Hello,

We make small electric motors and drives. Our customers, who build packaging and woodworking machines, now ask us for servo axes. We need two AC servo motors with encoders, one for the 80 mm servo flange and one for the 130 mm flange, 20,000 of each a year. Factory cost should stay under 60 euros for the small motor and 100 for the large one. Our toolroom builds no die or mould with more than one slide. We will want longer versions of the large motor later, without paying for new large tools.

On 220 V the small motor gives 750 W: 2.4 N m at 3,000 rpm and 7.2 N m peak, from a drive of 4.5 A and 13.5 A peak. The large one gives 1 kW: 4.8 N m at 2,000 rpm and 14.3 N m peak, from 4.9 A and 14.5 A. Both run at rated torque without a break in air of 40 °C, without a fan, on an aluminium plate of 250 x 250 x 6 mm. Turned without current, they may cog by 3% of rated torque at most.

The small motor has four 6.6 mm holes on a 90 circle, a pilot of 70 h7 by 3, and a shaft of 19 h6 by 35 ±1 with a 6 mm key. The large one has four 9 mm holes on 145, a pilot of 110 h7 by 6, and a shaft of 22 h6 by 56 for hubs with an 8 mm keyway. Both shafts end in an M6 thread. They carry 335 N radially and 167.5 N axially, or 490 and 196 N, for 15,000 hours.

Behind the mounting face there is room for 110 and 160 mm, connectors included. Mass limits are 2.5 and 6 kg. We need IP65, and IP54 at the shaft.

Both encoders resolve 17 bits in a turn and talk to the drive over RS485 at 5 V. Electricians must be able to change a cable (4 to 6 mm thick) without opening the motor, and must not be able to mix up power and encoder. The large motor's power cable ends in our existing plug, fixed by four M3 screws on a 29 mm square.

The designer's answer:

**What the two shafts ask**

The radial load is taken at the middle of the key. On the small motor that is 31.5 mm in front of the front bearing's centre, and the bearings stand 52.7 mm apart. The front bearing therefore sees 335 x 84.2 / 52.7 = 535 N, plus 167.5 N axially. On the large motor it sees 490 x 120.5 / 65.5 = 901 N, plus 196 N. The other hard case is heat: full torque without a break, in air of 40 °C, with only the housing and the mounting plate to carry it away.

**One casting for the small motor, a sawn housing for the large**

The small motor comes in one length, so its flange and housing are one A380 die casting. A separate flange would add a joint, a seal, four screws and more machined faces, which 60 euros does not invite.

The large motor must grow later. A cast housing would need a new die for every length. Instead a 6063 extrusion is sawn to length and clamped between a cast front flange and a cast rear shield. A longer motor takes a longer cut and more sheets, and both castings stay.

All castings open along the shaft. The only slide in them forms the hollow of the tower for the power socket on the large rear shield. The small shield's side window is milled.

**Getting 2.4 N m from an 80 mm frame without burning it**

Both motors have 12 slots and 10 poles. They cog 60 times a turn, where 12 slots and 8 poles would cog 24 times and harder. The magnets' faces are curved more tightly than the bore, so their field fades toward the edges.

The small winding is the tight spot. It has 88 turns of 0.56 mm wire a tooth and 0.65 ohm a phase. That loses 3 x 4.5² x 0.65 = 39 W cold and about 55 W hot. A closed stator ring needs a lane of some 2.2 mm between coils for the winding needle, which takes about 18% of the coil's room and adds about 12 W. So the core is divided into twelve teeth, wound in layers while they are open. The lane shrinks to 0.62 mm, just enough for two flaps of slot liner.

The large motor has room to spare. Its closed ring takes 100 turns of 0.63 mm by needle, at 2.45 A / 0.31 mm² = 7.9 A/mm² in each of two parallel paths.

Both cores are stamped from 0.5 mm M400-50A sheet and interlocked in the die. Glass-filled PBT insulators carry the end turns, and the slot liners stand 2.5 mm beyond the iron as creepage to earth.

**Holding steel in hot aluminium**

The small stator is shrunk in by 0.07 mm on 75. If the housing runs near 104 °C, it grows away from the steel by about 75 x 84 x 0.0000095 = 0.06 mm. The shrink fit alone would then hold little, so a retaining compound carries the torque.

The large stator has 0.1 mm of shrink on 122, the same compound, and a 3 mm spring pin. At a radius of 58.3 mm the peak torque puts 14.3 / 0.0583 = 245 N on the pin, which is rated at 6.32 kN in double shear, so at half of that in its one shear plane here. The small yoke is only about 3.2 mm thick and has no room for such a pin.

**Rotors, shafts and bearings**

Ten magnets are glued to flats on each rotor pack and wrapped in glass tape. The air gaps are 0.5 mm on the small motor and 0.7 mm on the large. Brass plates at both ends of the pack give metal to remove for balancing; on the small motor they also stop the magnets.

The small front bearing is a 6004, the first common size that passes over a 19 mm shaft. It is ordered with a rating of at least 9.9 kN, which may cost slightly more. At an equivalent load of 0.62 kN, it lasts about 23,000 hours at 3,000 rpm. The large motor's 6006, at 13.2 kN and 0.91 kN, lasts about 25,000 hours at 2,000 rpm.

The front bearings are fixed by circlips. The rear ones (6201 and 6202) float on wave washers, so the shaft can grow, and an O-ring in each seat keeps the outer ring from creeping. If the axial load pulls the shaft forward, the washers' 50 and 60 N add to it, and the front bearings' lives fall to about 16,000 and 19,000 hours. A 6004 rated at 9.4 kN would then last only about 14,000, some 1,000 less than the brief asks. Shafts are C45, turned and ground. Nominal bending stress stays under 15 MPa in both, so the mating sizes set the diameters.

A 22 mm shaft would normally take a 6 mm key. The customer's hubs ask for 8, so the large shaft has an 8 x 7 x 40 key in an open keyway, held by an M3 screw.

**Reading the angle for little money**

An optical disc needs a clean room and a costly read head. A 6 mm magnet on the shaft's end under a magnetic sensor chip needs neither, and the cost aim settles it. One encoder serves both motors: hub, carrier, 35 mm board and a steel cup against stray fields.

**Cables that come off a sealed motor**

Each small connector has two halves. A bought receptacle is screwed to the motor over a gasket, and an angled plug is fixed to it by two M2 screws. The power receptacle has one wide key and the encoder receptacles two narrow ones, so neither plug enters the other's receptacle.

On the small motor an angled plug on the back would reach 96 + 15.6 = 111.6 mm, over the limit. Both outlets therefore sit on top, staggered, with their glands forward. The large motor has the length, so its encoder outlet sits on the rear cover, which then needs no slide. Its power socket stands in the tower, whose milled face has the 29 mm square of M3 threads.

Inside, the small motor's phase leads go once round the rear bearing's hub. This gives about 30 mm of slack, so the receptacle is wired outside. The encoder leads go once round the cup, so the cover comes off with its leads attached.

**Order of assembly and service**

1. The wound, varnished stator drops into the bare housing, heated to 150 °C.
2. The front bearing and its circlip follow. On the large motor the flange, already holding its bearing, is now screwed to the housing.
3. The balanced rotor, with its rear bearing on, is guided through the stator. The shaft's circlip and the oil seal go in from the front.
4. Wave washer, rear shield, encoder, cup, cover and plugs follow from behind and above.

Four screws take off the cover over the encoder; two take off an angled plug.

**Check against the brief**

- Rated torque: to be tested. From 34.5 V per 1,000 rpm, 4.5 A gives 1.73 x 34.5 x 4.5 / 104.7 = 2.57 N m. The large motor, at 64 V, gives 5.2 N m.
- Peak torque: to be tested. The small motor is estimated at just 7.2 N m, with no margin, so its stack needs more sheets. The large one's 1.73 x 64 x 14.5 / 104.7 = 15.3 N m leaves out saturation, which must be worked out.
- Continuous duty at 40 °C: to be tested. The estimated winding rise is 83 to 91 K on the small motor and about 62 K on the large, of 105 K allowed. The small motor's rear NBR seals then stand at their limit, so they must become FKM.
- Cogging: to be tested. It is estimated just under 2% for a true ring, of 3% allowed, and small teeth that stand out of place add to it; their tolerance is still to be set.
- Flanges, pilots, keys and threads: met, with 6.6 holes on 90, 9 on 145, and pilots of 70 x 3 and 110 x 6. The small shaft stands out 35 mm, in the middle of its tolerance; at 34, any shaft that came out a little short would be scrap. Hubs find 30 and 49 mm of the nominal diameter, up to a shoulder just clear of the pilot.
- Shaft loads for 15,000 hours: met by calculation for fatigue with the radial load at the key's middle, with 19,000 at worst on the large motor. If the small one's axial load always pulls forward, its 9.9 kN bearing gives 14,000 x (9.9 / 9.4)³ = about 16,000 hours. A radial load at the shaft's end puts 335 x 100.2 / 52.7 = 637 N on it and leaves about 13,000, so the buyer must say where it acts. The grease's life in this heat isn't shown and needs a sum of its own.
- Length: met, 96 and 140 mm with connectors, of 110 and 160.
- Mass: 2.05 and 5.3 kg expected, within the limits of 2.5 and 6; to be confirmed on the scale.
- IP65, and IP54 at the shaft: to be tested, with cables in the glands and the plug on the tower.
- 17 bits over RS485: to be tested. The sensor chip and RS485 driver must be chosen first; they aren't in the model yet.
- Cable change (glands for 4 to 6 mm), keying and the 29 mm square: met. Whether the large socket's pins fit the existing plug must be asked of the buyer.
- One slide a tool: met. Longer large motors: met without new castings or a new extrusion die.
- Cost: not costed; both parts lists must be priced against 60 and 100 euros. The one-piece small housing, the shared magnetic encoder and the shared plug hood serve it.

design.py (build123d, millimetres) builds the pieces and their assembly, and ends with product, the parts list, where each made piece names the folder of its shop programs. Its other words: bodies: what moves as one, the first standing still; joins: how the copies of a body hold; joints: a tree, each at 0 in the pose drawn; cables: drawn only; order: each copy with the way it comes from, and how far; show: about six seconds of the product at work; stands: false if it is held, hung or bolted down; mounted: what a wall, door or bench holds; carries: the load of its use; yearly: how many are made in a year; spec: the ratings, loads, sizes and flows of such a product; drives: what moves each axis; tools: tool points with their payload. Part 1 of 3:

FILE: design.py
"""Two AC servo motors of one family, each with a 17-bit encoder: the 80 frame (750 W) and the 130 frame (1 kW).

Most pieces are drawn in their motor's frame: z runs back along the shaft from the mounting face, and y is up.
Contours that the lathe cuts are lists of (radius, z).
"""

import math

from build123d import *


DRAFT = 0.6  # degrees, on the outsides of castings and covers
CORE_DRAFT = 1.5  # degrees, on what the metal shrinks onto
DISH_DRAFT, POCKET_DRAFT, POCKET_CORNER, POCKET_BLEND = 2, 4, 1.5, 0.7  # in the flanges' ribbed hollows
STOCK = 0.5  # on cast faces that are machined
LEAD_IN = 0.4  # chamfer at bores, spigots and shaft steps
BEARING_TIGHT, SEAT_TIGHT = 0.01, 0.02  # journals, and the fixed bearing's seat; the bearings have C3 play
KEY_TIGHT = 0.03  # keyways are P9, to DIN 6885
PITCH = {2: 0.4, 2.5: 0.45, 3: 0.5, 4: 0.7, 6: 1.0}  # ISO coarse threads
CLEARANCE = {2: 2.4, 3: 3.4, 4: 4.5, 6: 6.6}
DRILL_POINT = 140
RIB_HIGH, RIB_W = 2.5, 6.5  # inside the rear shields, under the encoder's threads
ENCODER_THREAD, COVER_THREAD = 5.5, 5.5
CORD, CORD_GROOVE = 1, 1.4  # O-rings on the spigots and the width of their grooves
SEAT_RING_DEEP = 0.8  # groove in the floating bearing's seat, for the O-ring that keeps the outer ring from creeping

# Both stators
TEETH = 12
HALF_SLOT = 180 / TEETH
PATHS = ("UN", "NV", "WN", "NU", "VN", "NW")  # two neighbouring teeth each, wound against each other: the nets of start and finish; N is the star point
SHEET = 0.5  # lamination
INTERLOCK_D, INTERLOCK_HIGH, INTERLOCK_ROOM = 2, 0.25, 2.6  # half-sheared pegs clinch each sheet to the next in the die; room for those of the last
CUFF = 2.5  # slot liners and the insulators' plates stand this far beyond the iron: the winding's creepage to earth
COIL_CLEAR = 0.3  # the end turns stay at least this far under the insulator's rim
TAIL_D, TAIL_PROUD = 0.8, 0.5  # the tinned ends of a winding
SLOT_CORNER = 0.5
LINER, LINER_BEND, LINER_PLAY = 0.25, 0.25, 0.03
BOARD_THICK, WIRE_HOLE, LEAD_HOLE = 1.6, 1, 1.4
MOTOR_VOLTS = 220
PEG_D = 1.6  # on the insulator; the pegs locate the connection board
TONGUE_D, TONGUE_R, TONGUE_PLAY = 1.2, 36, 0.02  # half-round, in the yoke between the teeth of a divided core; it passes outside the insulators
INSULATOR_GAP = 0.1  # between the insulators of a divided core
DIVIDED_LEAD_IN = 0.5  # chamfer at the seat of a divided core
SPRING_PIN_D = 3  # nominal diameter: that of the drilled hole
SPRING_PIN_L = 40  # length
SPRING_PIN_WALL = 0.6  # wall thickness
SPRING_PIN_CHAMFER = 0.6  # length of the tapered ends
SPRING_PIN_SLOT = 0.36  # slot width, fitted
STATOR_PIN_OUT, PIN_BOSS_D = 18, 5.6  # the pin's reach into the stack, and its boss in the housing

# Both rotors
ROTOR_TIGHT = 0.04  # laminations and balance plates on the knurled seat
POLES, ROTOR_HOLES = 10, 5  # with 12 slots and crowned magnets, cogging stays near 2% of the rated torque
MAGNET_GLUE = 0.05
SEAT_SPARE = 0.6  # the seat runs on behind the rear plate, for a stack that comes out long
WAVE_BITE = 0.15
RELIEF_W, RELIEF_DEEP = 1.5, 0.3  # where the grinding wheel runs out
LOW_EDGE = 0.15  # on the 80 shaft's shoulder
END_THREAD, END_THREAD_DEEP = 6, 15  # M6 in the shaft's end
KEY_SCREW_HEAD, KEY_SCREW_THREAD = 3.2, 5  # the M3 that holds a key in an open keyway


class F80:
    """The 80 frame: 2.4 N m at 3,000 rpm, 220 V, 4.5 A; 12 slots, 10 poles."""

    name = "80"
    side, corner, flange, flange_edge = 80, 5, 8, 0.7
    bolt_circle, bolt_hole, bolt_chamfer = 90, 6.6, 0.3  # 80 frame servo flange: 4 x 6.6 on 90, pilot 70 h7 x 3
    pilot_d, pilot_high = 70, 3
    dish_d, boss_d, boss_z = 62, 44, -2
    ribs, rib_w, rib_z, pocket_z = 8, 4.5, -1.5, 4.5
    recess, recess_r, edge_r = 26, 6.5, 1.8  # the four corners, cut back for the mounting screws
    head_seat = 2
    seam, back, length = 61, 74, 96  # housing to rear shield, rear shield to cover, and overall
    screw_at = (35, 21.5)  # one of four body screws; the cover's screws mirror them
    screw, screw_long, screw_thread = 4, 20, 9

    shaft_d, shaft_out, neck_z = 19, 35, -5  # 19 h6, in the middle of the frame's 35 +-1; a hub stops clear of the pilot
    key, keyway_deep, key_z, key_screw_z = (6, 6, 25), 3.5, -19, None  # DIN 6885 A
    seal, seal_z, lip_d = (20, 34, 5), -0.5, 31  # bore, outside, width
    front_bearing, front_z = (20, 42, 12), 6.5  # 6004
    rear_bearing, rear_z = (12, 32, 10), 60.2  # 6201
    bore_clip = (44.5, 1.75, 1.85, 5.9, 4.1, 2.5, 7.1)  # DIN 472 42: groove, thickness, slot, lug, back, hole, gap
    shaft_clip = (19, 1.2, 1.3, 4, 2.6, 2, 3.6)  # DIN 471 20, likewise
    wave = (31.6, 26.4, 0.4, 1.6)  # outside, inside, sheet, working height
    hub_d, hub_end, floor_z, room_d = 47.4, 21.8, 7.5, 73.2  # inside the housing
    collar_d, seat_d, shoulder_d = 25, 22, 16  # steps of the shaft
    spigot_d, spigot_play, spigot_long, ring_d = 75, 0.04, 2.8, 73.5  # on the rear shield
    shield_room_d, shield_floor, rear_hub_d, rear_hub_z = 71.6, 71, 38, 61
    encoder_z = back

    stator_d, bore_d, stack_z, sheets = 75, 48, 22.5, 70
    shrink_fit, stator_pin = 0.07, None
    tooth_w, slot_root, slot_floor, slot_mouth = 5.8, 25.3, 34.2, 2.8
    tip_lean, floor_lean = 20, 10  # degrees toward the bore, from the tooth's flank on: the tips taper, and the yoke is even
    divided = True  # the core parts at each slot, so that its teeth are wound in layers on a spindle
    wall_high, insulator_d, flap_w, peg_teeth = 7.5, 70.6, 9.8, range(TEETH)  # insulator
    # 0.65 ohm a phase at 20 C and 34.5 V per 1,000 rpm when warm; class F, rated on a plate of 250 x 250 x 6.
    turns, wire_d, lane, path_grams = 88, 0.56, 2 * (LINER + 2 * LINER_PLAY), 41.1  # in the lane between two coils lie the flaps of their liners
    board_bore, pad_r, lead_r, lead_angles = 48, 32, 31.8, (123, 135, 147)  # connection board
    board_notch = (8.5, 28.5)  # under the power outlet, for its leads: width, and the height of its floor
    magnet_r, magnet_w, crown, rotor_d, wrap, core_d = 20, 11.8, 18, 46.6, 0.2, 42.4
    rotor_hole_d, rotor_hole_r, tab = 3, 15.5, (4, 1.5)
    balance_d, balance_thick = 41, 1.5  # the plates stop the magnets, and the front one turns in the mouth of the bearing's seat
    axis_at = (0, 0, side / 2)


class F130:
    """The 130 frame: 4.8 N m at 2,000 rpm, 220 V, 4.9 A; 12 slots, 10 poles."""

    name = "130"
    side, corner, flange, flange_edge = 130, 10, 12, 0.8
    bolt_circle, bolt_hole, bolt_chamfer = 145, 9, 0.9  # 130 frame servo flange: 4 x 9 on 145, pilot 110 h7
    pilot_d, pilot_high = 110, 6
    dish_d, boss_d, boss_z = 101, 55, -5
    ribs, rib_w, rib_z, pocket_z = 6, 3, 3, 6.5
    recess, shell_d, edge_r = 43, 131, 1.2
    waist_d = 128.6  # the housing's shell, which clears the M8 mounting screws' washers (ISO 7089)
    groove_w, groove_deep, groove_r = 3.4, 2, 0.6  # between the fins
    face_grooves, corner_grooves = (16.5, 23.5, 30.5, 37.5), (53.5, 59.5)
    seam, back = 67, 93
    screw_at = (58, 37)
    screw, screw_long, rear_screw_long, screw_thread = 6, 20, 25, 17  # lengths
    notch_w, notch_deep = 12.5, 6.6  # the screws' heads stay 0.6 under the mounting face
    rear_notch_w, rear_notch_at, rear_notch_z = 14, (59.5, 37.2), 77

    shaft_d, shaft_out, neck_z = 22, 56, -7  # 22 h6; the shoulder stops a hub 1 clear of the pilot
    key, keyway_deep, key_z = (8, 7, 40), 4, -36  # DIN 6885 C, flush with the end in an open keyway; one size over the shaft's, as is usual in this frame: hubs need a keyway of 8
    key_screw_z = -27
    seal, seal_z, lip_d = (30, 47, 7), 3.5, 43
    front_bearing, front_z = (30, 55, 13), 12.5  # 6006
    rear_bearing, rear_z = (15, 35, 11), 79  # 6202
    bore_clip = (58, 2, 2.15, 6.8, 5, 2.5, 9)  # DIN 472 55
    shaft_clip = (28.6, 1.5, 1.6, 5, 3.5, 2, 4.2)  # DIN 471 30
    wave = (34.6, 29, 0.4, 1.7)
    hub_d, hub_end, floor_z, room_d = 64, 30, 10, 119
    collar_d, seat_d, shoulder_d = 36, 32, 20
    spigot_d, spigot_play, spigot_long, rear_spigot_long, ring_d = 126.5, 0.1, 4, 6, 125  # on the housing
    shield_room_d, shield_floor, rear_hub_d, rear_hub_z = 124, 90, 42, 79
    cover_z, cover_seat_d, encoder_z = 94, 104, 95.5

    stator_d, bore_d, stack_z, sheets = 122, 74, 31, 72
    shrink_fit, stator_pin = 0.1, (0, -58.3)  # the fit lasts to 92 C and the housing runs near 80 C; the stator is also bonded in, and pinned
    tooth_w, slot_root, slot_floor, slot_mouth = 10.5, 38.8, 52, 3.2
    tip_lean, floor_lean = 0, 0
    divided = False
    wall_high, insulator_d, flap_w, peg_teeth = 10.5, 110, 16, (0, 3, 7)
    # 0.67 ohm a phase at 20 C and 64 V per 1,000 rpm when warm.
    turns, wire_d, lane, path_grams = 100, 0.63, 2.2, 68  # the lane between two coils stays free for the winding needle
    board_bore, pad_r, lead_r, lead_angles, board_notch = 74, 50.5, 47, (105, 120, 135), None
    magnet_r, magnet_w, crown, rotor_d, wrap, core_d = 31.5, 19, 24, 72, 0.3, 67
    rotor_hole_d, rotor_hole_r, tab = 7, 23.5, (5, 2)
    balance_d, balance_thick = 53, 2
    axis_at = (116, 0, side / 2)


# The tower for the power socket of the 130 frame
TOWER_X, TOWER_W, TOWER_LONG, TOWER_TOP = 23, 38.5, 37, 80  # its side stands back from the shield's, which leaves a ledge
TOWER_FLARE = (54, 71)  # between these heights its back leans out over the shield
TOWER_Z = F130.seam + TOWER_LONG / 2
MOUTH_D, MOUTH_DEEP = 33, 8.5
WELL_D, WELL_DEEP, WELL_STEP = 21, 17, (29.5, 13)  # under the socket
PASSAGE, PASSAGE_Z = (16, 11), 85  # for the leads
TOWER_CORES = ((F130.screw_at[::-1], 3.6, 24), ((30.5, 60.5), 2, 10))  # from the seam into the corner under the tower: place, radius and depth
SOCKET_SCREWS, SOCKET_FLANGE, SOCKET_D, SOCKET_DEEP, SOCKET_PINS = 26.4, 2.5, 19, 6.5, 4.5
PLUG_SCREWS = 29  # square of M3 holes for the cable plug

# Connectors: a receptacle that is screwed to the motor, and an angled plug (the cable outlet with its insert) that is screwed to the receptacle.
# z is up from the seat of each, and the gland points along y
OUTLET_BASE, OUTLET_BLOCK, OUTLET_ROOM = (21, 12.4, 1.8), (11.6, 12, 12.2), (8, 10.2)
RECEPTACLE_HIGH, NECK, NECK_LONG, WELL, WELL_FLOOR = 2.8, 8, 3.5, 6.8, -0.6  # its flange
OUTLET_SCREW_AT, OUTLET_THREAD, SCREW_NOTCH = (8.2, 3), 4.6, 4.7  # the receptacle's screws lie on one diagonal, the plug's on the other
GLAND_HIGH, GLAND_D, GLAND_PITCH, GLAND_LONG, GLAND_BORE = 5.7, 10, 1, 7.5, 6.4
NUT_D, NUT_LONG, NUT_GAP, NUT_LIP, NUT_HOLE = 14.2, 10.5, 1.8, 1.2, 7
NUT_TRAVEL = 1.5  # as drawn, with no cable, the nut just meets its seal; it can run on this far to squeeze it
GASKET, GASKET_FITTED, OUTLET_GASKET, WINDOW = 1, 0.8, 12, (8.2, 8.2)
INSERT_SIDE, INSERT_HIGH, INSERT_TIGHT, INSERT_PLAY, PIN_OUT = 8.8, 2.4, 0.08, 0.2, 2.9  # the plug's insert; the pins' height in their well
CONTACT_SQUARE, CONTACT_WALL, KEY_DEEP = 3.7, 0.35, 0.7
POWER_OUTLET = (8.5, 39, 67.5)  # its seat on the rear shield of the 80 frame
ENCODER_OUTLET = (-10, 38.7, 86)  # its seat on the cover
PILOT_HOLE, PILOT_DEEP, TAPPING_D, TAPPING_LONG = 1.8, 7, 2.2, 8
SOCKET_PIN_D = 1.3  # in the tower


class POWER:
    """Three phases and earth; one wide key, so that its plug enters no encoder's receptacle."""

    pin_d, middle_pin, key_w, key_angles = 1.2, False, 1, (270,)
    sunk = 0.8  # the live barrels end this far inside the neck, which shrouds them from the earthed window


class SIGNAL:
    """5 V, ground, an RS485 pair, and the screen in the middle; two narrow keys, so that its plug enters no power receptacle."""

    pin_d, middle_pin, key_w, key_angles = 0.7, True, 0.6, (0, 90)
    sunk = 0
    pinout = ("A", "+5V", "GND", "B", "screen")  # on both frames; anticlockwise in the well from the pin between the keys


# Cover of the 80 frame
COVER_Z = F80.back + GASKET_FITTED
COVER_SIDE, COVER_WALL, COVER_FOOT, SCALLOP_W, HEAD_NOTCH = 78.3, 2.5, 3.5, 8.6, 4.6
COVER_ROOM_D, COVER_BAY, GASKET_BORE, COVER_PIN_AT, COVER_STOP_D = 69, 30.6, 68, (-22, 33.2), 5.6
# Cover of the 130 frame
CAP_D, CAP_HIGH, CAP_FLANGE_D, CAP_FLANGE, CAP_SCREW_R, CAP_OUTLET_Y = 76, 30, 86, 3.5, 46, 27
CAP_RING, CAP_CORD, CAP_GROOVE = 77, 1.5, (2.1, 1.15)

# The encoder of both frames; z from its seat
STUB_D, STUB_END, CENTRE_HOLE = 8, 5, 18
HUB_D, HUB_Z, HUB_LONG = 13, -1, 10
SET_SCREW, SET_SCREW_LONG, SET_SCREW_Z, SET_SCREW_ANGLES = 2.5, 3, 3.2, (0, 90)
STUB_FLAT = 0.5  # under the first set screw
MAGNET_D, MAGNET_LONG, HUB_VENT = 6, 2, 4
ENCODER_D, CARRIER_HIGH, CARRIER_WALL, EAR_R, EAR_W, EAR_HIGH = 35, 11.5, 1.5, 20.5, 7, 2.5
POST_R, POST_D, POST_ANGLES, POST_SCREW_LONG = 14.2, 4.6, (45, 135, 225, 315), 6.5
HEADER, HEADER_Y = (7.5, 4.4, 3.2), 13  # keyed 4-way header at the top of the board
HEADER_PINS, HEADER_NETS = [1.25 * (i - 1.5) for i in range(4)], ("+5V", "GND", "A", "B")
CUP_D, CUP_HIGH, CUP_SHEET, CUP_BEND, CUP_RIM_D, CUP_SCREW_R = 50, 18, 0.6, 1.2, 55, 30
CUP_WINDOW = (12, 5, 13.6)  # wide, high, and the height of its middle
LEAD_LOOP = (26.8, 0.95)  # the encoder's leads go once round the cup, so that the cover comes off: first radius, and pitch
LEAD_RISE = 0.1  # on the 130 frame each climbs this much more than its neighbour in 30 degrees, so that they cross to their pins
LUG_THICK, LUG_LONG, EARTH_WASHER = 0.6, 9, (3.2, 6, 0.4)
EARTH_80, EARTH_WAY_80, EARTH_130 = (30.8, -45), (10.4, 28.3, 5), (44, 15)  # radius and angle of the earth screws; hole for the lead
PHASE_LOOP = (26.5, 1.5, 0.9)  # the 80 frame's phase leads go once round the bearing's hub: first radius, pitch, and height over the board
EARTH_FOLD = (10.2, 2, 20)  # the 130 frame's earth lead lies in an S beside its lug: pitch, and both turns from the screw


# ---------------------------------------------------------------- sizes worked out

def slope(degrees):
    return math.tan(math.radians(degrees))


def polar(radius, degrees):
    return radius * math.cos(math.radians(degrees)), radius * math.sin(math.radians(degrees))


def pinwheel(x, y):
    """A point and its three quarter turns."""
    return [(x, y), (-y, x), (-x, -y), (y, -x)]


def bolt_holes(f):
    return [polar(f.bolt_circle / 2, 45 + 90 * i) for i in range(4)]


def stack_end(f):
    return f.stack_z + f.sheets * SHEET


def board_z(f):
    return stack_end(f) + f.wall_high


def clip_z(f):
    """The rear face of the front bearing."""
    return f.front_z + f.front_bearing[2]


def wave_z(f):
    """The rear face of the rear bearing."""
    return f.rear_z + f.rear_bearing[2]


def outlet_screws(hand=1):
    """The receptacle's two screws, or with hand -1 the plug's."""
    return [(way * OUTLET_SCREW_AT[0], way * hand * OUTLET_SCREW_AT[1]) for way in (1, -1)]


def contacts(kind):
    return pinwheel(CONTACT_SQUARE / 2, CONTACT_SQUARE / 2) + [(0, 0)] * kind.middle_pin


def stator_interlocks(f):
    return [polar(f.slot_floor - INTERLOCK_D, 4 * HALF_SLOT * i) for i in range(TEETH // 2)]


def rotor_interlocks(f):
    return [polar((f.seat_d + f.balance_d) / 4, 180 + 360 * i / ROTOR_HOLES) for i in range(ROTOR_HOLES)]


def rotor_holes(f):
    return [polar(f.rotor_hole_r, 360 * i / ROTOR_HOLES) for i in range(ROTOR_HOLES)]


def seat_ring_z(f):
    return f.rear_z + f.rear_bearing[2] / 2


BODY_SCREWS_80, COVER_SCREWS_80 = pinwheel(*F80.screw_at), pinwheel(*F80.screw_at[::-1])
BODY_SCREWS_130, COVER_SCREWS_130 = pinwheel(*F130.screw_at), pinwheel(*polar(CAP_SCREW_R, 45))
CARRIER_SCREWS, CUP_SCREWS = [(EAR_R, 0), (-EAR_R, 0)], [(CUP_SCREW_R, 0), (-CUP_SCREW_R, 0)]
CAP_OUTLET_SCREWS = [(x, CAP_OUTLET_Y + y) for x, y in outlet_screws()]
COIL_ENDS = [(360 * i / len(PATHS) + shift, net) for i, path in enumerate(PATHS) for shift, net in zip((-9, 39), path)]  # angle and net
SOCKET_SCREW_X = (TOWER_X - SOCKET_SCREWS / 2, TOWER_X + SOCKET_SCREWS / 2)


def pilot_contour(f):
    """The mounting face and the pilot, from the dish outward."""
    r, z = f.pilot_d / 2, -f.pilot_high
    return [(f.dish_d / 2 - 1, z), (r - LEAD_IN, z), (r, z + LEAD_IN), (r, 0), (f.side * 0.71, 0)]


def seal_contour(f):
    """The seal's bore and the lip behind it, from the front."""
    r, floor = f.seal[1] / 2, f.seal_z + f.seal[2]
    return [(r + LEAD_IN, f.boss_z), (r, f.boss_z + 2 * LEAD_IN), (r, floor), (f.lip_d / 2, floor), (f.lip_d / 2, f.front_z)]


def front_seat_contour(f):
    """The front bearing's seat, from the rear."""
    r = (f.front_bearing[1] - SEAT_TIGHT) / 2
    return [(r + LEAD_IN, f.hub_end), (r, f.hub_end - LEAD_IN), (r, f.front_z), (f.lip_d / 2 - 1, f.front_z)]


def rear_seat_contour(f):
    """The rear bearing's seat, from the front; the outer ring slides in it."""
    r, floor = f.rear_bearing[1] / 2 + 0.01, wave_z(f) + f.wave[3]
    return [(r + LEAD_IN, f.rear_hub_z), (r, f.rear_hub_z + LEAD_IN), (r, floor), (CENTRE_HOLE / 2, floor)]


def stator_contour(f, mouth):
    """The stator's seat and its shoulder, from the rear."""
    r, lead_in = f.stator_d / 2, DIVIDED_LEAD_IN if f.divided else LEAD_IN
    return [(r + lead_in, mouth), (r, mouth - lead_in), (r, f.stack_z), (f.insulator_d / 2, f.stack_z)]


def spigot_contour(f, tip, root):
    """A spigot from its tip to its shoulder."""
    r, lead = (f.spigot_d - f.spigot_play) / 2, math.copysign(0.3, root - tip)
    return [(r - 0.3, tip), (r, tip + lead), (r, root), (f.side * 0.71, root)]


def recess_contour(mouth, floor):
    """Where a shield of the 130 frame takes the housing's spigot."""
    r = F130.spigot_d / 2
    return [(r + LEAD_IN, mouth), (r, mouth + math.copysign(2 * LEAD_IN, floor - mouth)), (r, floor), (r - 1, floor)]


RING_Z_80 = F80.seam - 0.4 - CORD_GROOVE / 2
RING_Z_130 = (F130.flange - 1 - CORD_GROOVE / 2, F130.seam + 2 + CORD_GROOVE / 2)
HOUSING_130_ENDS = (F130.flange - F130.spigot_long, F130.seam + F130.rear_spigot_long)
FLANGE_RECESS = recess_contour(F130.flange, HOUSING_130_ENDS[0] - 0.3)
SHIELD_RECESS = recess_contour(F130.seam, HOUSING_130_ENDS[1] + 0.3)
CAP_PILOT_R = CAP_D / 2 - COVER_WALL - 0.25
CAP_SEAT = [(CENTRE_HOLE / 2 - 1, F130.encoder_z), (CAP_PILOT_R - LEAD_IN, F130.encoder_z), (CAP_PILOT_R, F130.encoder_z - LEAD_IN), (CAP_PILOT_R, F130.cover_z), (F130.cover_seat_d / 2 + 1, F130.cover_z)]


def shaft_steps(f):
    """Diameter and end of each step of the shaft, from the front."""
    seat_from, seat_to = f.stack_z - f.balance_thick, stack_end(f) + f.balance_thick + SEAT_SPARE
    return [(f.shaft_d, f.neck_z), (f.front_bearing[0] + BEARING_TIGHT, clip_z(f)), (f.collar_d, seat_from), (f.seat_d + ROTOR_TIGHT, seat_to),
            (f.shoulder_d, f.rear_z), (f.rear_bearing[0] + BEARING_TIGHT, wave_z(f) + 0.6), (STUB_D - 0.02, f.encoder_z + STUB_END)]


def shaft_contour(f, stock=0.0):
    """The shaft from its front end to its rear end, with a chamfer at each step; stock stands on the three ground diameters."""
    steps = shaft_steps(f)
    radii = [d / 2 + stock * (i in (0, 1, 5)) for i, (d, _) in enumerate(steps)]
    points = [(radii[0] - 0.8 - stock, -f.shaft_out), (radii[0], 0.8 + stock - f.shaft_out)]
    for i, ((_, z), r, after) in enumerate(zip(steps, radii, radii[1:])):
        edge = LEAD_IN + stock * (i in (0, 5))
        low = 0 < after - r < 1
        if low and not stock:  # a low step is turned square, and ground to a small edge of 20 degrees for the seal's lip
            points += [(r, z), (after - LOW_EDGE, z), (after, z + LOW_EDGE / slope(20))]
        elif low or z - points[-1][1] < 1:
            points += [(r, z), (after, z)]
        else:
            points += [(r, z), (after - edge, z), (after, z + edge)] if after > r else [(r, z - edge), (r - edge, z), (after, z)]
    return points + [(radii[-1], steps[-1][1] - LEAD_IN), (radii[-1] - LEAD_IN, steps[-1][1])]


def shaft_grooves(f):
    """Diameter, start and width of the circlip's groove and of the two grinding reliefs."""
    return [(f.shaft_clip[0], f.front_z - f.shaft_clip[2], f.shaft_clip[2]),
            (f.front_bearing[0] - 2 * RELIEF_DEEP, clip_z(f) - RELIEF_W, RELIEF_W), (f.rear_bearing[0] - 2 * RELIEF_DEEP, f.rear_z, RELIEF_W)]


def keyways(f):
    """Width, floor radius, start and end (over the round ends) of the output keyway and of the one that clocks the rotor laminations."""
    w, _, long = f.key
    start = f.key_z - long / 2
    return [(w - KEY_TIGHT, f.shaft_d / 2 - f.keyway_deep, start - w * (start <= -f.shaft_out), start + long),
            (f.tab[0], f.seat_d / 2 - f.tab[1], f.stack_z - f.tab[0] / 2, stack_end(f) + f.balance_thick + SEAT_SPARE + f.tab[0] / 2)]


def slot_point(along, across, side=1):
    """A point given along and across the tooth beside a slot that lies on the x axis."""
    c, s = polar(1, HALF_SLOT)
    return along * c + across * s, side * (along * s - across * c)


def leaning(f, along, lean, across):
    """A point, along and across a tooth, of a wall that leaves the tooth's flank at along and leans toward the bore."""
    return along - (across - f.tooth_w / 2) * slope(lean), across


def slot_walls(f, inset, start):
    """Once round a slot, that far inside the iron, from x = start in its mouth: mouth, tooth's tip, flank and floor, and back."""
    mouth, flank = f.slot_mouth / 2 - inset, f.tooth_w / 2 + inset
    root = slot_point(*leaning(f, f.slot_root + inset / math.cos(math.radians(f.tip_lean)), f.tip_lean, flank))
    floor = slot_point(*leaning(f, f.slot_floor - inset / math.cos(math.radians(f.floor_lean)), f.floor_lean, flank))
    half = [(start, mouth), (root[0] + (root[1] - mouth) * slope(HALF_SLOT - f.tip_lean), mouth), root, floor]
    return [*half, (floor[0] + floor[1] * slope(HALF_SLOT - f.floor_lean), 0), *[(x, -y) for x, y in half[::-1]]]


def slot_outline(f):
    """A slot with its mouth, as (x, y, corner radius)."""
    return [(*at, SLOT_CORNER if 1 < i < 7 else 0.3) for i, at in enumerate(slot_walls(f, 0, f.bore_d / 2 - 1))]


# ---------------------------------------------------------------- features

FOOT = (Align.CENTER, Align.CENTER, Align.MIN)
HEAD = (Align.CENTER, Align.CENTER, Align.MAX)


def turned(points):
    """The solid that a closed list of (radius, z) sweeps."""
    with BuildPart() as solid:
        with BuildSketch(Plane.XZ):
            with BuildLine():
                Polyline(*points, close=True)
            make_face()
        revolve(axis=Axis.Z)
    return solid.part


def bored(contour):
    """All that lies inside a contour."""
    return turned([(0, contour[0][1]), *contour, (0, contour[-1][1])])


def faced(contour, beyond):
    """All that lies between a contour and the plane z = beyond."""
    return turned([(contour[0][0], beyond), *contour, (contour[-1][0], beyond)])


def ring(inside_d, outside_d, z, long):
    return turned([(inside_d / 2, z), (outside_d / 2, z), (outside_d / 2, z + long), (inside_d / 2, z + long)])


def drill_depth(d, thread):
    return thread + 3 * PITCH[d]


def tapped(d, thread):
    """A blind tapped hole whose mouth is at the origin; it runs along -z."""
    core, depth = (d - PITCH[d]) / 2, drill_depth(d, thread)
    return bored([(d / 2, 0), (d / 2, -thread), (core, -thread), (core, -depth)]) + Pos(0, 0, -depth) * Rot(180, 0, 0) * Cone(core, 0, core / slope(DRILL_POINT / 2), align=FOOT, mode=Mode.PRIVATE)


def pilot_hole():
    """For a thread-forming screw in a moulding; it runs along -z."""
    return bored([(PILOT_HOLE / 2 + 0.05, 0), (PILOT_HOLE / 2 - 0.05, -PILOT_DEEP)])


def level(z):
    return Plane.XY.offset(z)


def from_front(z):
    """A plane at z whose normal points to the front."""
    return Plane((0, 0, z), (1, 0, 0), (0, 0, -1))


def from_top(x, y, z):
    """A plane whose normal points up and whose y points to the front."""
    return Plane((x, y, z), (1, 0, 0), (0, 1, 0))


def notches(at, width):
    """Four slots, each from a screw out through the nearer face."""
    with BuildSketch() as sketch:
        with PolarLocations(0, 4):
            with Locations(Location(at, 0 if at[0] > at[1] else 90)):
                SlotCenterPoint((width, 0), (0, 0), width)
    return sketch.sketch


def outline_80(side):
    """The section of the 80 frame, where it is that wide."""
    f, inset = F80, (F80.side - side) / 2
    recess = f.recess - inset
    with BuildSketch() as sketch:
        Rectangle(side, 2 * recess)
        Rectangle(2 * recess, side)
        fillet([v for v in sketch.vertices() if max(abs(v.X), abs(v.Y)) < recess + 1], f.recess_r + inset)
        fillet([v for v in sketch.vertices() if max(abs(v.X), abs(v.Y)) > side / 2 - 1], f.edge_r - inset)
    return sketch.sketch


def outline_130(shell_d):
    """The section of the 130 frame: a round shell with four flat faces."""
    f = F130
    with BuildSketch() as sketch:
        Circle(shell_d / 2)
        Rectangle(f.side, f.side, mode=Mode.INTERSECT)
        Rectangle(f.side, 2 * f.recess)
        Rectangle(2 * f.recess, f.side)
        fillet(sketch.vertices(), f.edge_r)
    return sketch.sketch


def finned_outline():
    """The extruded section of the 130 housing."""
    f = F130
    with BuildSketch() as sketch:
        add(outline_130(f.waist_d))
        with PolarLocations(0, 4):
            with Locations(*[(f.side / 2, way * y) for y in f.face_grooves for way in (1, -1)], *[(f.recess, y) for y in f.corner_grooves]):
                RectangleRounded(2 * f.groove_deep, f.groove_w, f.groove_r, mode=Mode.SUBTRACT)
    return sketch.sketch


def front_relief(f):
    """The pilot and the seal's boss as cast."""
    top, pilot, dish = -f.pilot_high - STOCK, f.pilot_d / 2 + 0.3, f.dish_d / 2 - 1
    return bored([(dish, f.boss_z), (dish, top), (pilot, top), (pilot + 0.2, 0), (pilot + 0.2, f.pocket_z)])


def ribbed_dish(f):
    """The hollow between the pilot and the seal's boss, with pockets between its ribs; one rib stands upright."""
    top, outer, inner = -f.pilot_high - STOCK, f.dish_d / 2, f.boss_d / 2
    lean = (f.rib_z - top) * slope(DISH_DRAFT)
    with BuildPart() as dish:
        with BuildSketch(level(f.rib_z)) as pockets:
            Circle(outer - lean)
            Circle(inner + lean, mode=Mode.SUBTRACT)
            with PolarLocations(outer, f.ribs, start_angle=90):
                Rectangle(f.dish_d, f.rib_w, mode=Mode.SUBTRACT)
            fillet(pockets.vertices(), POCKET_CORNER)
        extrude(amount=f.pocket_z - f.rib_z, taper=POCKET_DRAFT)
        fillet(dish.edges().group_by(Axis.Z)[-1], POCKET_BLEND)
        add(turned([(inner, top), (outer, top), (outer - lean, f.rib_z), (inner + lean, f.rib_z)]))
    return dish.part


def front_bore_core(f):
    """What the two dies leave open for the seal and the front bearing."""
    seal, lip, seat, step = f.seal[1] / 2 - 0.3, f.lip_d / 2 - 0.4, f.front_bearing[1] / 2 - 0.3, f.seal_z + f.seal[2] - STOCK
    top, end = f.boss_z, f.hub_end
    return bored([(seal, top), (seal - (step - top) * slope(2.5), step), (lip, step), (lip + 0.1, f.front_z + STOCK),
                  (seat - (end - f.front_z) * slope(CORE_DRAFT), f.front_z + STOCK), (seat, end)])


def rear_hub(f, back):
    """The rear bearing's hub as cast."""
    r, seat, front, floor = f.rear_hub_d / 2, f.rear_bearing[1] / 2 - 0.3, f.rear_hub_z, wave_z(f) + f.wave[3] - STOCK
    return turned([(seat, front), (r, front), (r + 0.4, f.shield_floor - 1), (r + 1.4, f.shield_floor), (r + 1.4, back), (0, back), (0, floor), (seat - 0.4, floor)])


def machine_front(f):
    """The cuts that both flanges share."""
    add(faced(pilot_contour(f), -f.pilot_high - 1), mode=Mode.SUBTRACT)
    add(bored(seal_contour(f)), mode=Mode.SUBTRACT)
    add(bored(front_seat_contour(f)), mode=Mode.SUBTRACT)
    add(ring(f.lip_d, f.bore_clip[0], clip_z(f), f.bore_clip[2]), mode=Mode.SUBTRACT)
    r, c = f.bolt_hole / 2, f.bolt_chamfer
    with Locations(*bolt_holes(f)):
        add(bored([(r + c, 0), (r, c), (r, f.flange)]), mode=Mode.SUBTRACT)


def rear_bore(f):
    """The rear bearing's seat with its O-ring's groove, and the centre hole that locates the encoder."""
    groove = ring(CENTRE_HOLE, f.rear_bearing[1] + 2 * SEAT_RING_DEEP, seat_ring_z(f) - CORD_GROOVE / 2, CORD_GROOVE)
    return bored(rear_seat_contour(f) + [(CENTRE_HOLE / 2, f.encoder_z - 0.3), (CENTRE_HOLE / 2 + 0.3, f.encoder_z)]) + groove


# ---------------------------------------------------------------- 80 frame: outside

SHIELD_SIDE = F80.side - 2 * (F80.seam - 1) * slope(DRAFT)  # the housing's width at the seam


def head_seats():
    """Sunk into the back of the 80 flange, for the mounting screws' heads."""
    f, rim = F80, 1.5
    start, end = f.recess - f.flange * slope(DRAFT), f.side / 2 - rim
    with BuildSketch() as seat:
        with BuildLine():
            FilletPolyline((start, start), (end, start), (end, end), (start, end), radius=[f.recess_r + 0.1, 1, f.corner - rim, 1], close=True)
        make_face()
    with BuildSketch() as sketch:
        with PolarLocations(0, 4):
            add(seat.sketch)
    return sketch.sketch


def cast_housing_80():
    f, end = F80, F80.seam + STOCK
    with BuildPart() as casting:
        with BuildSketch(level(f.flange_edge)) as square:
            RectangleRounded(f.side, f.side, f.corner)
        extrude(amount=f.flange - f.flange_edge, taper=DRAFT)
        extrude(square.sketch, amount=-f.flange_edge - STOCK, taper=45)
        extrude(level(f.flange_edge) * outline_80(f.side), amount=end - f.flange_edge, taper=DRAFT)
        extrude(level(f.flange) * head_seats(), amount=-f.head_seat, taper=3, mode=Mode.SUBTRACT)
        add(front_relief(f))
        add(ribbed_dish(f), mode=Mode.SUBTRACT)
        # the room for the stator, round the bearing's hub; a trough at its floor thins the roots of the lobes
        seat, room, hub = f.stator_d / 2 - 0.2, f.room_d / 2, f.hub_d / 2
        add(turned([(0, end), (seat, end), (room, 4), (room - 0.6, 3.4), (room - 2, 3.4), (room - 2.6, 4), (room - 3, f.floor_z),
                    (hub + 1.4, f.floor_z), (hub + 0.4, f.floor_z + 1), (hub, f.hub_end), (0, f.hub_end)]), mode=Mode.SUBTRACT)
        add(front_bore_core(f), mode=Mode.SUBTRACT)
        with Locations(*bolt_holes(f)):
            add(bored([(f.bolt_hole / 2 - 0.3, -STOCK), (f.bolt_hole / 2 - 0.75, f.flange)]), mode=Mode.SUBTRACT)
    return casting.part


def make_housing_80():
    f = F80
    with BuildPart() as housing:
        add(cast_housing_80())
        machine_front(f)
        split(bisect_by=level(f.seam), keep=Keep.BOTTOM)
        add(bored(stator_contour(f, f.seam)), mode=Mode.SUBTRACT)
        with Locations(*[(*at, f.seam) for at in BODY_SCREWS_80]):
            add(tapped(f.screw, f.screw_thread), mode=Mode.SUBTRACT)
    return housing.part


def cast_rear_shield_80():
    f, front, back = F80, F80.seam - STOCK, F80.back + STOCK
    tip, room = f.seam - f.spigot_long - STOCK, f.shield_room_d / 2
    with BuildPart() as casting:
        extrude(level(front) * outline_80(SHIELD_SIDE), amount=back - front, taper=DRAFT)
        add(bored([(f.spigot_d / 2 + 0.3, tip), (f.spigot_d / 2 + 0.5, front)]))
        add(bored([(room, tip), (room - 0.35, f.shield_floor - 0.8), (room - 1.15, f.shield_floor)]), mode=Mode.SUBTRACT)
        with BuildSketch(level(f.shield_floor + 1)):  # ribs and a lug that carry the threads
            with PolarLocations((f.rear_hub_d / 2 + room) / 2, 2):
                Rectangle(room - f.rear_hub_d / 2 + 3, RIB_W)
            with PolarLocations(EARTH_80[0] + 1, 1, EARTH_80[1]):
                SlotOverall(RIB_W + 2, RIB_W)
        extrude(amount=-RIB_HIGH - 1, taper=5)
        with BuildSketch(level(f.shield_floor + 1)):  # a boss keeps the outlet's inner thread blind
            with Locations((POWER_OUTLET[0] - OUTLET_SCREW_AT[0], room - 0.8)):
                RectangleRounded(5.4, 6.8, 2)
        extrude(amount=-RIB_HIGH - 1, taper=3)
        add(rear_hub(f, back))
        with Locations(*BODY_SCREWS_80):
            add(bored([(CLEARANCE[f.screw] / 2 - 0.2, front), (CLEARANCE[f.screw] / 2 - 0.7, back)]), mode=Mode.SUBTRACT)
        with Locations(*COVER_SCREWS_80):  # cored from the front, up to their threads
            add(bored([(2.1, front), (1.7, f.back - COVER_THREAD)]), mode=Mode.SUBTRACT)
    return casting.part


def make_rear_shield_80():
    f = F80
    tip = f.seam - f.spigot_long
    with BuildPart() as shield:
        add(cast_rear_shield_80())
        split(bisect_by=level(f.back), keep=Keep.BOTTOM)
        add(faced([(f.shield_room_d / 2 - 1, tip), *spigot_contour(f, tip, f.seam)], tip - 1), mode=Mode.SUBTRACT)
        add(ring(f.ring_d, f.side, RING_Z_80 - CORD_GROOVE / 2, CORD_GROOVE), mode=Mode.SUBTRACT)
        add(rear_bore(f), mode=Mode.SUBTRACT)
        with Locations(level(f.back)):
            with Locations(*BODY_SCREWS_80):
                Hole(CLEARANCE[f.screw] / 2, f.back - f.seam)
            with Locations(*COVER_SCREWS_80, *CARRIER_SCREWS, *CUP_SCREWS, polar(*EARTH_80)):
                Hole(3 / 2, COVER_THREAD)
            with Locations(EARTH_WAY_80[:2]):
                Hole(EARTH_WAY_80[2] / 2, f.back - f.shield_floor)
        with Locations(from_top(*POWER_OUTLET)):
            Box(OUTLET_BASE[0] + 1, 2 * OUTLET_BASE[1], 2, align=FOOT, mode=Mode.SUBTRACT)  # the outlet's seat
            with Locations(*outlet_screws()):
                add(tapped(2, OUTLET_THREAD), mode=Mode.SUBTRACT)
        with BuildSketch(from_top(*POWER_OUTLET)):
            RectangleRounded(*WINDOW, 2)
        extrude(amount=-7, mode=Mode.SUBTRACT)
    return shield.part


def cover_80_room():
    with BuildSketch() as sketch:
        Circle(COVER_ROOM_D / 2)
        with PolarLocations(0, 2, angular_range=180):
            RectangleRounded(COVER_SIDE - 2 * COVER_WALL, COVER_BAY, 2)
        fillet([v for v in sketch.vertices() if abs(math.hypot(v.X, v.Y) - COVER_ROOM_D / 2) < 0.01], 1.5)
        with Locations((ENCODER_OUTLET[0] + OUTLET_SCREW_AT[0], ENCODER_OUTLET[1])):  # a rib for the outlet's inner screw
            RectangleRounded(4.6, 2 * PILOT_DEEP + 2, 1.5, mode=Mode.SUBTRACT)
    return sketch.sketch


def cover_80_slide():
    """The outlet's seat, its window and its pilot holes."""
    with BuildPart() as cut:
        with Locations(from_top(*ENCODER_OUTLET)):
            Box(OUTLET_BASE[0] + 1, OUTLET_BASE[1] + 1, 1, align=FOOT)
            with Locations(*outlet_screws()):
                add(pilot_hole())
        with BuildSketch(from_top(*ENCODER_OUTLET)):
            RectangleRounded(*WINDOW, 2)
        extrude(amount=-7, taper=1)
    return cut.part


def cover_80_shell():
    f, deep = F80, F80.length - COVER_Z
    with BuildPart() as cover:
        extrude(level(COVER_Z) * outline_80(COVER_SIDE), amount=deep, taper=DRAFT)
        chamfer(cover.faces().sort_by(Axis.Z)[-1].edges(), 0.5)
        extrude(level(f.length) * notches(f.screw_at[::-1], SCALLOP_W), amount=COVER_FOOT - deep, taper=DRAFT, mode=Mode.SUBTRACT)
        with Locations(*[(*at, f.back) for at in COVER_SCREWS_80]):
            Cylinder(COVER_STOP_D / 2, GASKET_FITTED, align=FOOT)  # the screws clamp through these stops, which set the gasket's squeeze
            Cylinder(CLEARANCE[3] / 2, GASKET_FITTED + COVER_FOOT, align=FOOT, mode=Mode.SUBTRACT)
    return cover.part


def cover_80_core():
    """The room for the encoder, and the notches over the body screws' heads, each cored on to keep the wall even."""
    f, deep = F80, F80.length - COVER_Z - COVER_WALL
    with BuildPart() as core:
        extrude(level(COVER_Z) * cover_80_room(), amount=deep, taper=DRAFT)
        extrude(level(COVER_Z) * notches(f.screw_at, SCALLOP_W - 0.8), amount=HEAD_NOTCH, taper=1)
        with Locations(*[(*at, COVER_Z) for at in BODY_SCREWS_80 if at[1] < f.screw_at[0]]):
            Cone(1.9, 1.7, deep - 1, align=FOOT)
        with Locations((*COVER_PIN_AT, COVER_Z)):  # this one keeps clear of the outlet's screw
            Cone(1.6, 1.4, deep - 1, align=FOOT)
    return core.part


def make_cover_80():
    with BuildPart() as cover:
        add(cover_80_shell())
        add(cover_80_core(), mode=Mode.SUBTRACT)
        add(cover_80_slide(), mode=Mode.SUBTRACT)
    return cover.part


def cover_gasket_outline():
    with BuildSketch() as sketch:
        add(outline_80(COVER_SIDE))
        for at in (F80.screw_at, F80.screw_at[::-1]):
            add(notches(at, SCALLOP_W - 0.8), mode=Mode.SUBTRACT)
    return sketch.sketch


def make_cover_gasket():
    with BuildPart() as gasket:
        extrude(cover_gasket_outline(), amount=GASKET)
        Hole(GASKET_BORE / 2)
    return gasket.part


def keyed_square(side):
    """A terminal insert or its pocket; one corner is cut as a key."""
    with BuildSketch() as sketch:
        Rectangle(side, side)
        chamfer([v for v in sketch.vertices() if v.X > 0 > v.Y], 1.6)
        fillet([v for v in sketch.vertices() if abs(v.X) + abs(v.Y) > side - 0.1], 1)
    return sketch.sketch


def outlet_core():
    """The seat of the plug's insert, and the room above it in which the cable's cores turn."""
    with BuildPart() as core:
        extrude(keyed_square(INSERT_SIDE), amount=INSERT_HIGH)
        extrude(keyed_square(OUTLET_ROOM[0]), amount=OUTLET_ROOM[1], taper=0.5)
    return core.part


def outlet_notches():
    """Two corners of the plug's flange are cut away for the heads of the receptacle's screws."""
    with BuildSketch() as sketch:
        for x, y in outlet_screws():
            with Locations((x + math.copysign(SCREW_NOTCH / 2, x), y + math.copysign(SCREW_NOTCH / 2, y))):
                RectangleRounded(2 * SCREW_NOTCH, 2 * SCREW_NOTCH, SCREW_NOTCH / 2)
    return sketch.sketch


OUTLET_FRONT = Plane((0, OUTLET_BASE[1] / 2, GLAND_HIGH), (1, 0, 0), (0, 1, 0))  # z along the gland


def gland_bore():
    return OUTLET_FRONT * bored([(GLAND_BORE / 2 - 0.2, -OUTLET_BASE[1] / 2), (GLAND_BORE / 2, GLAND_LONG)])


def make_cable_outlet():
    with BuildPart() as outlet:
        with BuildSketch():
            RectangleRounded(*OUTLET_BASE[:2], 2)
        extrude(amount=OUTLET_BASE[2], taper=1)
        extrude(level(OUTLET_BASE[2]) * outlet_notches(), amount=-OUTLET_BASE[2], taper=1, mode=Mode.SUBTRACT)
        with BuildSketch():
            with Locations((0, (OUTLET_BASE[1] - OUTLET_BLOCK[1]) / 2)):
                RectangleRounded(*OUTLET_BLOCK[:2], 1.2)
        extrude(amount=OUTLET_BLOCK[2], taper=1)
        fillet(outlet.faces().sort_by(Axis.Z)[-1].edges(), 0.6)
        add(OUTLET_FRONT * bored([(GLAND_D / 2, -1), (GLAND_D / 2, GLAND_LONG - 0.6), (GLAND_D / 2 - 0.6, GLAND_LONG)]))
        add(outlet_core(), mode=Mode.SUBTRACT)
        add(gland_bore(), mode=Mode.SUBTRACT)
        with Locations(*outlet_screws(-1)):
            Hole(CLEARANCE[2] / 2, OUTLET_BASE[2])
    return outlet.part


def make_outlet_gasket():
    with BuildPart() as gasket:
        with BuildSketch():
            RectangleRounded(OUTLET_GASKET, OUTLET_GASKET, 1)
            RectangleRounded(*WINDOW, 2, mode=Mode.SUBTRACT)
        extrude(amount=GASKET)
    return gasket.part


# ---------------------------------------------------------------- 130 frame: outside

def corner_pockets():
    """Behind the corners of the 130 flange, round the mounting holes' bosses."""
    f, wall = F130, 3
    with BuildSketch() as sketch:
        RectangleRounded(f.side - 2 * wall, f.side - 2 * wall, f.corner - wall)
        Circle(f.spigot_d / 2 + wall, mode=Mode.SUBTRACT)
        with Locations(*bolt_holes(f)):
            Circle(f.bolt_hole / 2 + wall, mode=Mode.SUBTRACT)
        with PolarLocations(0, 4):  # the side of each corner that has the body screw stays full
            with Locations((bolt_holes(f)[0][0] - 2 * wall, 0)):
                Rectangle(f.side / 2, bolt_holes(f)[0][1] - wall, align=(Align.MIN, Align.MIN), mode=Mode.SUBTRACT)
        fillet([v for v in sketch.vertices() if min(abs(v.X), abs(v.Y)) < f.side / 2 - f.corner - 0.1], 0.9)
    return sketch.sketch


def cast_flange_130():
    f, back = F130, F130.flange + STOCK
    with BuildPart() as casting:
        with BuildSketch(level(back)):
            RectangleRounded(f.side, f.side, f.corner)
        extrude(amount=f.flange_edge - back, taper=1)
        extrude(casting.faces().sort_by(Axis.Z)[0], amount=f.flange_edge + STOCK, taper=45)
        add(front_relief(f))
        add(ribbed_dish(f), mode=Mode.SUBTRACT)
        extrude(level(-STOCK) * notches(f.screw_at, f.notch_w), amount=f.notch_deep + STOCK, taper=2, mode=Mode.SUBTRACT)
        extrude(level(back) * corner_pockets(), amount=5 - back, taper=3, mode=Mode.SUBTRACT)
        # the back is dished, with a trough for the housing's spigot, round the bearing's hub
        r, hub, trough = f.spigot_d / 2 - 0.3, f.hub_d / 2, FLANGE_RECESS[-1][1]
        add(turned([(0, back), (r, back), (r - 0.3, trough + 0.3), (r - 2.5, trough + 0.3), (r - 3.5, 5), (f.dish_d / 2 + 3.5, 5), (f.dish_d / 2 + 2, f.floor_z), (0, f.floor_z)]), mode=Mode.SUBTRACT)
        add(bored([(hub + 2, f.floor_z), (hub + 0.5, f.floor_z + 1.5), (hub, f.hub_end)]))
        add(front_bore_core(f), mode=Mode.SUBTRACT)
        with Locations(*bolt_holes(f)):
            add(bored([(f.bolt_hole / 2 - 0.3, -STOCK), (f.bolt_hole / 2 - 0.8, back)]), mode=Mode.SUBTRACT)
    return casting.part


def make_flange_130():
    f = F130
    with BuildPart() as flange:
        add(cast_flange_130())
        add(ring(f.room_d, 2 * f.side, f.flange, 1), mode=Mode.SUBTRACT)
        add(turned([*FLANGE_RECESS[:-1], (f.room_d / 2, FLANGE_RECESS[-1][1]), (f.room_d / 2, f.flange)]), mode=Mode.SUBTRACT)
        machine_front(f)
        with Locations(*BODY_SCREWS_130):
            Hole(CLEARANCE[f.screw] / 2, f.flange)
    return flange.part


def housing_130_bore():
    """As extruded, with a rib for the stator's pin."""
    with BuildSketch() as sketch:
        Circle(F130.room_d / 2)
        with Locations(Location(F130.stator_pin, -90)):
            SlotCenterPoint((2, 0), (0, 0), PIN_BOSS_D, mode=Mode.SUBTRACT)
        fillet([v for v in sketch.vertices() if v.Y < 0 and abs(math.hypot(v.X, v.Y) - F130.room_d / 2) < 0.01], 0.8)
    return sketch.sketch

def make_housing_130():
    f, (front, rear) = F130, HOUSING_130_ENDS
    with BuildPart() as housing:
        extrude(level(front) * finned_outline(), amount=rear - front)
        extrude(housing_130_bore(), amount=rear, mode=Mode.SUBTRACT)
        with Locations(f.stator_pin):
            Hole(SPRING_PIN_D / 2, f.stack_z)
        add(bored(stator_contour(f, rear)), mode=Mode.SUBTRACT)
        add(faced(spigot_contour(f, front, f.flange), front - 1), mode=Mode.SUBTRACT)
        add(faced(spigot_contour(f, rear, f.seam), rear + 1), mode=Mode.SUBTRACT)
        for z in RING_Z_130:
            add(ring(f.ring_d, f.side, z - CORD_GROOVE / 2, CORD_GROOVE), mode=Mode.SUBTRACT)
        for at in BODY_SCREWS_130:
            with Locations(Pos(*at, f.seam), Pos(*at, f.flange) * Rot(180, 0, 0)):
                add(tapped(f.screw, f.screw_thread), mode=Mode.SUBTRACT)
    return housing.part


TOWER = from_top(TOWER_X, TOWER_TOP, TOWER_Z)


def tower_slide():
    """The tower's mouth, the well under the socket and the passage into the motor."""
    with BuildPart() as cut:
        add(TOWER * bored([(MOUTH_D / 2, 0), (MOUTH_D / 2 - 0.45, -MOUTH_DEEP), (WELL_D / 2, -MOUTH_DEEP), (WELL_D / 2 - 0.45, -WELL_DEEP)]))
        with BuildSketch(TOWER.offset(-MOUTH_DEEP)):
            with Locations((0, 1)):
                Circle(WELL_STEP[0] / 2)
            with GridLocations(SOCKET_SCREWS, 0, 2, 1):  # bosses for the socket's screws
                Circle(3, mode=Mode.SUBTRACT)
        extrude(amount=MOUTH_DEEP - WELL_STEP[1], taper=3)
        with BuildSketch(from_top(TOWER_X, TOWER_TOP - WELL_DEEP + 1, PASSAGE_Z)):
            RectangleRounded(*PASSAGE, 4.5)
        extrude(amount=-16, taper=2.5)
    return cut.part


def rear_shield_130_shell():
    f, front = F130, F130.seam - STOCK
    with BuildPart() as shell:
        extrude(level(front) * outline_130(f.shell_d), amount=f.back - front, taper=DRAFT)
        with BuildSketch(level(front)):
            with Locations((TOWER_X, TOWER_TOP)):
                Rectangle(TOWER_W, TOWER_TOP - TOWER_FLARE[0] + 2, align=(Align.CENTER, Align.MAX))
        tower = extrude(amount=TOWER_LONG + STOCK, taper=DRAFT, mode=Mode.PRIVATE)
        with BuildSketch(Plane.YZ):
            with BuildLine():
                low, high = TOWER_FLARE
                Polyline((0, front), (TOWER_TOP, front), (TOWER_TOP, f.seam + TOWER_LONG), (high, f.seam + TOWER_LONG), (low, f.back), (0, f.back), close=True)
            make_face()
        add(tower & extrude(amount=f.side, mode=Mode.PRIVATE))
        extrude(level(f.back) * notches(f.rear_notch_at, f.rear_notch_w), amount=f.rear_notch_z - f.back, taper=1, mode=Mode.SUBTRACT)
        with Locations(*[(*at, f.back) for at in pinwheel(*f.screw_at[::-1])[1:]]):  # the plain corners are cored from behind
            add(bored([(3.6, 0), (3, -18)]), mode=Mode.SUBTRACT)
        seat, top = f.cover_seat_d / 2, f.encoder_z + STOCK
        add(bored([(seat + 0.4, f.back), (seat, f.cover_z + STOCK), (CAP_PILOT_R + 0.5, f.cover_z + STOCK), (CAP_PILOT_R + 0.3, top)]))
    return shell.part


def rear_shield_130_core():
    f, front = F130, F130.seam - STOCK
    r, room, step = f.spigot_d / 2 - 0.3, f.shield_room_d / 2, SHIELD_RECESS[-1][1] - 0.3
    with BuildPart() as core:
        add(bored([(r, front), (r - 0.35, step), (room, step), (room - 0.5, f.shield_floor - 1.5), (room - 2, f.shield_floor)]))
        with BuildSketch(level(f.shield_floor + 1)):  # ribs, and bosses for the threads
            with PolarLocations((f.rear_hub_d / 2 + room) / 2, 2):
                Rectangle(room - f.rear_hub_d / 2 + 3, RIB_W)
            with Locations(*COVER_SCREWS_130, polar(*EARTH_130)):
                Circle(4.5)
        extrude(amount=-RIB_HIGH - 3, taper=5, mode=Mode.SUBTRACT)
        add(rear_hub(f, f.back), mode=Mode.SUBTRACT)
        for at, radius, deep in TOWER_CORES:
            with Locations((*at, front)):
                add(bored([(radius, 0), (radius - deep * slope(CORE_DRAFT), deep)]))
        with Locations(*[(*at, front) for at in BODY_SCREWS_130]):
            add(bored([(CLEARANCE[f.screw] / 2 - 0.3, 0), (CLEARANCE[f.screw] / 2 - 0.8, f.rear_notch_z - front)]))
    return core.part


def cast_rear_shield_130():
    with BuildPart() as casting:
        add(rear_shield_130_shell())
        add(rear_shield_130_core(), mode=Mode.SUBTRACT)
        add(tower_slide(), mode=Mode.SUBTRACT)
    return casting.part


TOWER_FACE = TOWER_TOP - 0.7  # milled level for the cable plug
BOSS_Z_130 = F130.shield_floor - RIB_HIGH - 2


def make_rear_shield_130():
    f = F130
    with BuildPart() as shield:
        add(cast_rear_shield_130())
        split(bisect_by=level(f.seam), keep=Keep.TOP)
        split(bisect_by=from_top(0, TOWER_FACE, 0), keep=Keep.BOTTOM)
        add(bored(SHIELD_RECESS), mode=Mode.SUBTRACT)
        add(faced([(0, f.encoder_z), *CAP_SEAT[1:]], f.encoder_z + 1), mode=Mode.SUBTRACT)
        add(rear_bore(f), mode=Mode.SUBTRACT)
        with Locations(*[(*at, f.seam) for at in BODY_SCREWS_130]):
            Hole(CLEARANCE[f.screw] / 2, f.rear_notch_z - f.seam)
        with Locations(*[(*at, f.encoder_z) for at in CARRIER_SCREWS + CUP_SCREWS]):
            add(tapped(3, ENCODER_THREAD), mode=Mode.SUBTRACT)
        with Locations(*[(*at, f.cover_z) for at in COVER_SCREWS_130]):
            add(tapped(3, COVER_THREAD), mode=Mode.SUBTRACT)
        with Locations(Pos(*polar(*EARTH_130), BOSS_Z_130) * Rot(180, 0, 0)):
            add(tapped(3, ENCODER_THREAD), mode=Mode.SUBTRACT)
        with Locations(*[from_top(x, TOWER_TOP - MOUTH_DEEP, TOWER_Z) for x in SOCKET_SCREW_X]):
            add(tapped(2, 5), mode=Mode.SUBTRACT)
        with Locations(from_top(TOWER_X, TOWER_FACE, TOWER_Z)):
            with GridLocations(PLUG_SCREWS, PLUG_SCREWS, 2, 2):
                add(tapped(3, 5), mode=Mode.SUBTRACT)
    return shield.part


def cover_130_core():
    f, floor = F130, F130.cover_z + CAP_HIGH - COVER_WALL
    with BuildPart() as core:
        with BuildSketch(level(f.cover_z)):
            Circle(CAP_D / 2 - COVER_WALL)
        extrude(amount=floor - f.cover_z, taper=1)
        fillet(core.faces().sort_by(Axis.Z)[-1].edges(), 1.2)
        with Locations(*[(*at, floor) for at in CAP_OUTLET_SCREWS]):
            Cone(2.2, 2.3, PILOT_DEEP - 1, align=HEAD, mode=Mode.SUBTRACT)
        middle = (CAP_RING + CAP_CORD) / 2
        add(turned([(middle - CAP_GROOVE[0] / 2, f.cover_z), (middle + CAP_GROOVE[0] / 2, f.cover_z),
                    (middle + CAP_GROOVE[0] / 2 - 0.05, f.cover_z + CAP_GROOVE[1]), (middle - CAP_GROOVE[0] / 2 + 0.05, f.cover_z + CAP_GROOVE[1])]))
    return core.part


def make_cover_130():
    f, back = F130, F130.cover_z + CAP_HIGH
    with BuildPart() as cover:
        with BuildSketch(level(f.cover_z)):
            Circle(CAP_D / 2)
        extrude(amount=CAP_HIGH, taper=1)
        fillet(cover.faces().sort_by(Axis.Z)[-1].edges(), 2.5)
        with BuildSketch(level(f.cover_z)) as flange:
            Circle(CAP_FLANGE_D / 2)
            with PolarLocations(CAP_SCREW_R - 4, 4, 45):
                SlotCenterToCenter(8, 9)
            fillet([v for v in flange.vertices() if abs(math.hypot(v.X, v.Y) - CAP_FLANGE_D / 2) < 0.01 and abs(v.Y) > 1], 2)
        extrude(amount=CAP_FLANGE, taper=1)
        add(cover_130_core(), mode=Mode.SUBTRACT)
        with Locations(*[(*at, f.cover_z) for at in COVER_SCREWS_130]):
            Hole(CLEARANCE[3] / 2, CAP_FLANGE)
        with Locations(*[(*at, back) for at in CAP_OUTLET_SCREWS]):
            add(pilot_hole(), mode=Mode.SUBTRACT)
        with BuildSketch(level(back)):
            with Locations((0, CAP_OUTLET_Y)):
                RectangleRounded(*WINDOW, 2)
        extrude(amount=-COVER_WALL, taper=1, mode=Mode.SUBTRACT)
    return cover.part


# ---------------------------------------------------------------- stator

def interlocks(points):
    """Pegs on the back of a sheet, and the pits that they leave in its front."""
    with Locations(*[(*at, SHEET) for at in points]):
        Cylinder(INTERLOCK_D / 2, INTERLOCK_HIGH, align=FOOT)
    with Locations(*points):
        Cylinder(INTERLOCK_D / 2, INTERLOCK_HIGH, align=FOOT, mode=Mode.SUBTRACT)


def stator_outline(f):
    with BuildSketch() as sketch:
        with BuildLine():
            corners = slot_outline(f)
            FilletPolyline(*[p[:2] for p in corners], radius=[p[2] for p in corners], close=True)
        slot = make_face(mode=Mode.PRIVATE)
        Circle((f.stator_d + f.shrink_fit) / 2)
        Circle(f.bore_d / 2, mode=Mode.SUBTRACT)
        with PolarLocations(0, TEETH, HALF_SLOT):
            add(slot, mode=Mode.SUBTRACT)
        if f.stator_pin:
            with Locations(f.stator_pin):
                Circle(SPRING_PIN_D / 2, mode=Mode.SUBTRACT)
    return sketch.sketch


def stator_lamination(f):
    with BuildPart() as lamination:
        extrude(stator_outline(f), amount=SHEET)
        interlocks(stator_interlocks(f))
    return lamination.part


def tooth_sector(f, gap=0):
    """From the middle of one slot to the next, round the tooth on the x axis, with that gap to its neighbours."""
    with BuildSketch() as sketch:
        with Locations((gap / 2 / polar(1, HALF_SLOT)[1], 0)):
            Polygon((0, 0), polar(f.stator_d, -HALF_SLOT), polar(f.stator_d, HALF_SLOT), align=None)
    return sketch.sketch


def tooth_pack(f):
    """The sheets of one tooth of a divided core, with a tongue on one side of their yoke and a groove on the other."""
    with BuildPart() as tooth:
        with BuildSketch():
            add(stator_outline(f))
            add(tooth_sector(f), mode=Mode.INTERSECT)
            with Locations(polar(TONGUE_R, HALF_SLOT)):
                Circle((TONGUE_D - TONGUE_PLAY) / 2)
            with Locations(polar(TONGUE_R, -HALF_SLOT)):
                Circle(TONGUE_D / 2, mode=Mode.SUBTRACT)
        extrude(amount=f.sheets * SHEET)
    return tooth.part


def slot_liner(f):
    """It lines the whole slot, mouth and all, and stands out of it at both ends."""
    small, large = LINER_BEND, LINER_BEND + LINER
    with BuildPart() as liner:
        with BuildSketch(level(f.stack_z - CUFF)):
            with BuildLine():
                outer, inner = (slot_walls(f, LINER_PLAY + inset, f.bore_d / 2 + 0.2) for inset in (0, LINER))
                FilletPolyline(*outer, radius=[small, *[large] * 5, small])
                FilletPolyline(*inner, radius=[large, *[small] * 5, large])
                Line(outer[0], inner[0])
                Line(outer[-1], inner[-1])
            make_face()
        extrude(amount=f.sheets * SHEET + 2 * CUFF)
    return liner.part


def coil_side_walls(f, inset):
    """Once round one coil's half of a slot, that far inside it: mouth, tooth's tip, flank and floor, and back along the slot's middle."""
    *half, middle = slot_walls(f, inset, f.bore_d / 2 + 0.2)[:5]
    return [*half, (middle[0] - inset * slope(HALF_SLOT - f.floor_lean), inset), (f.slot_root + 0.2, inset)]
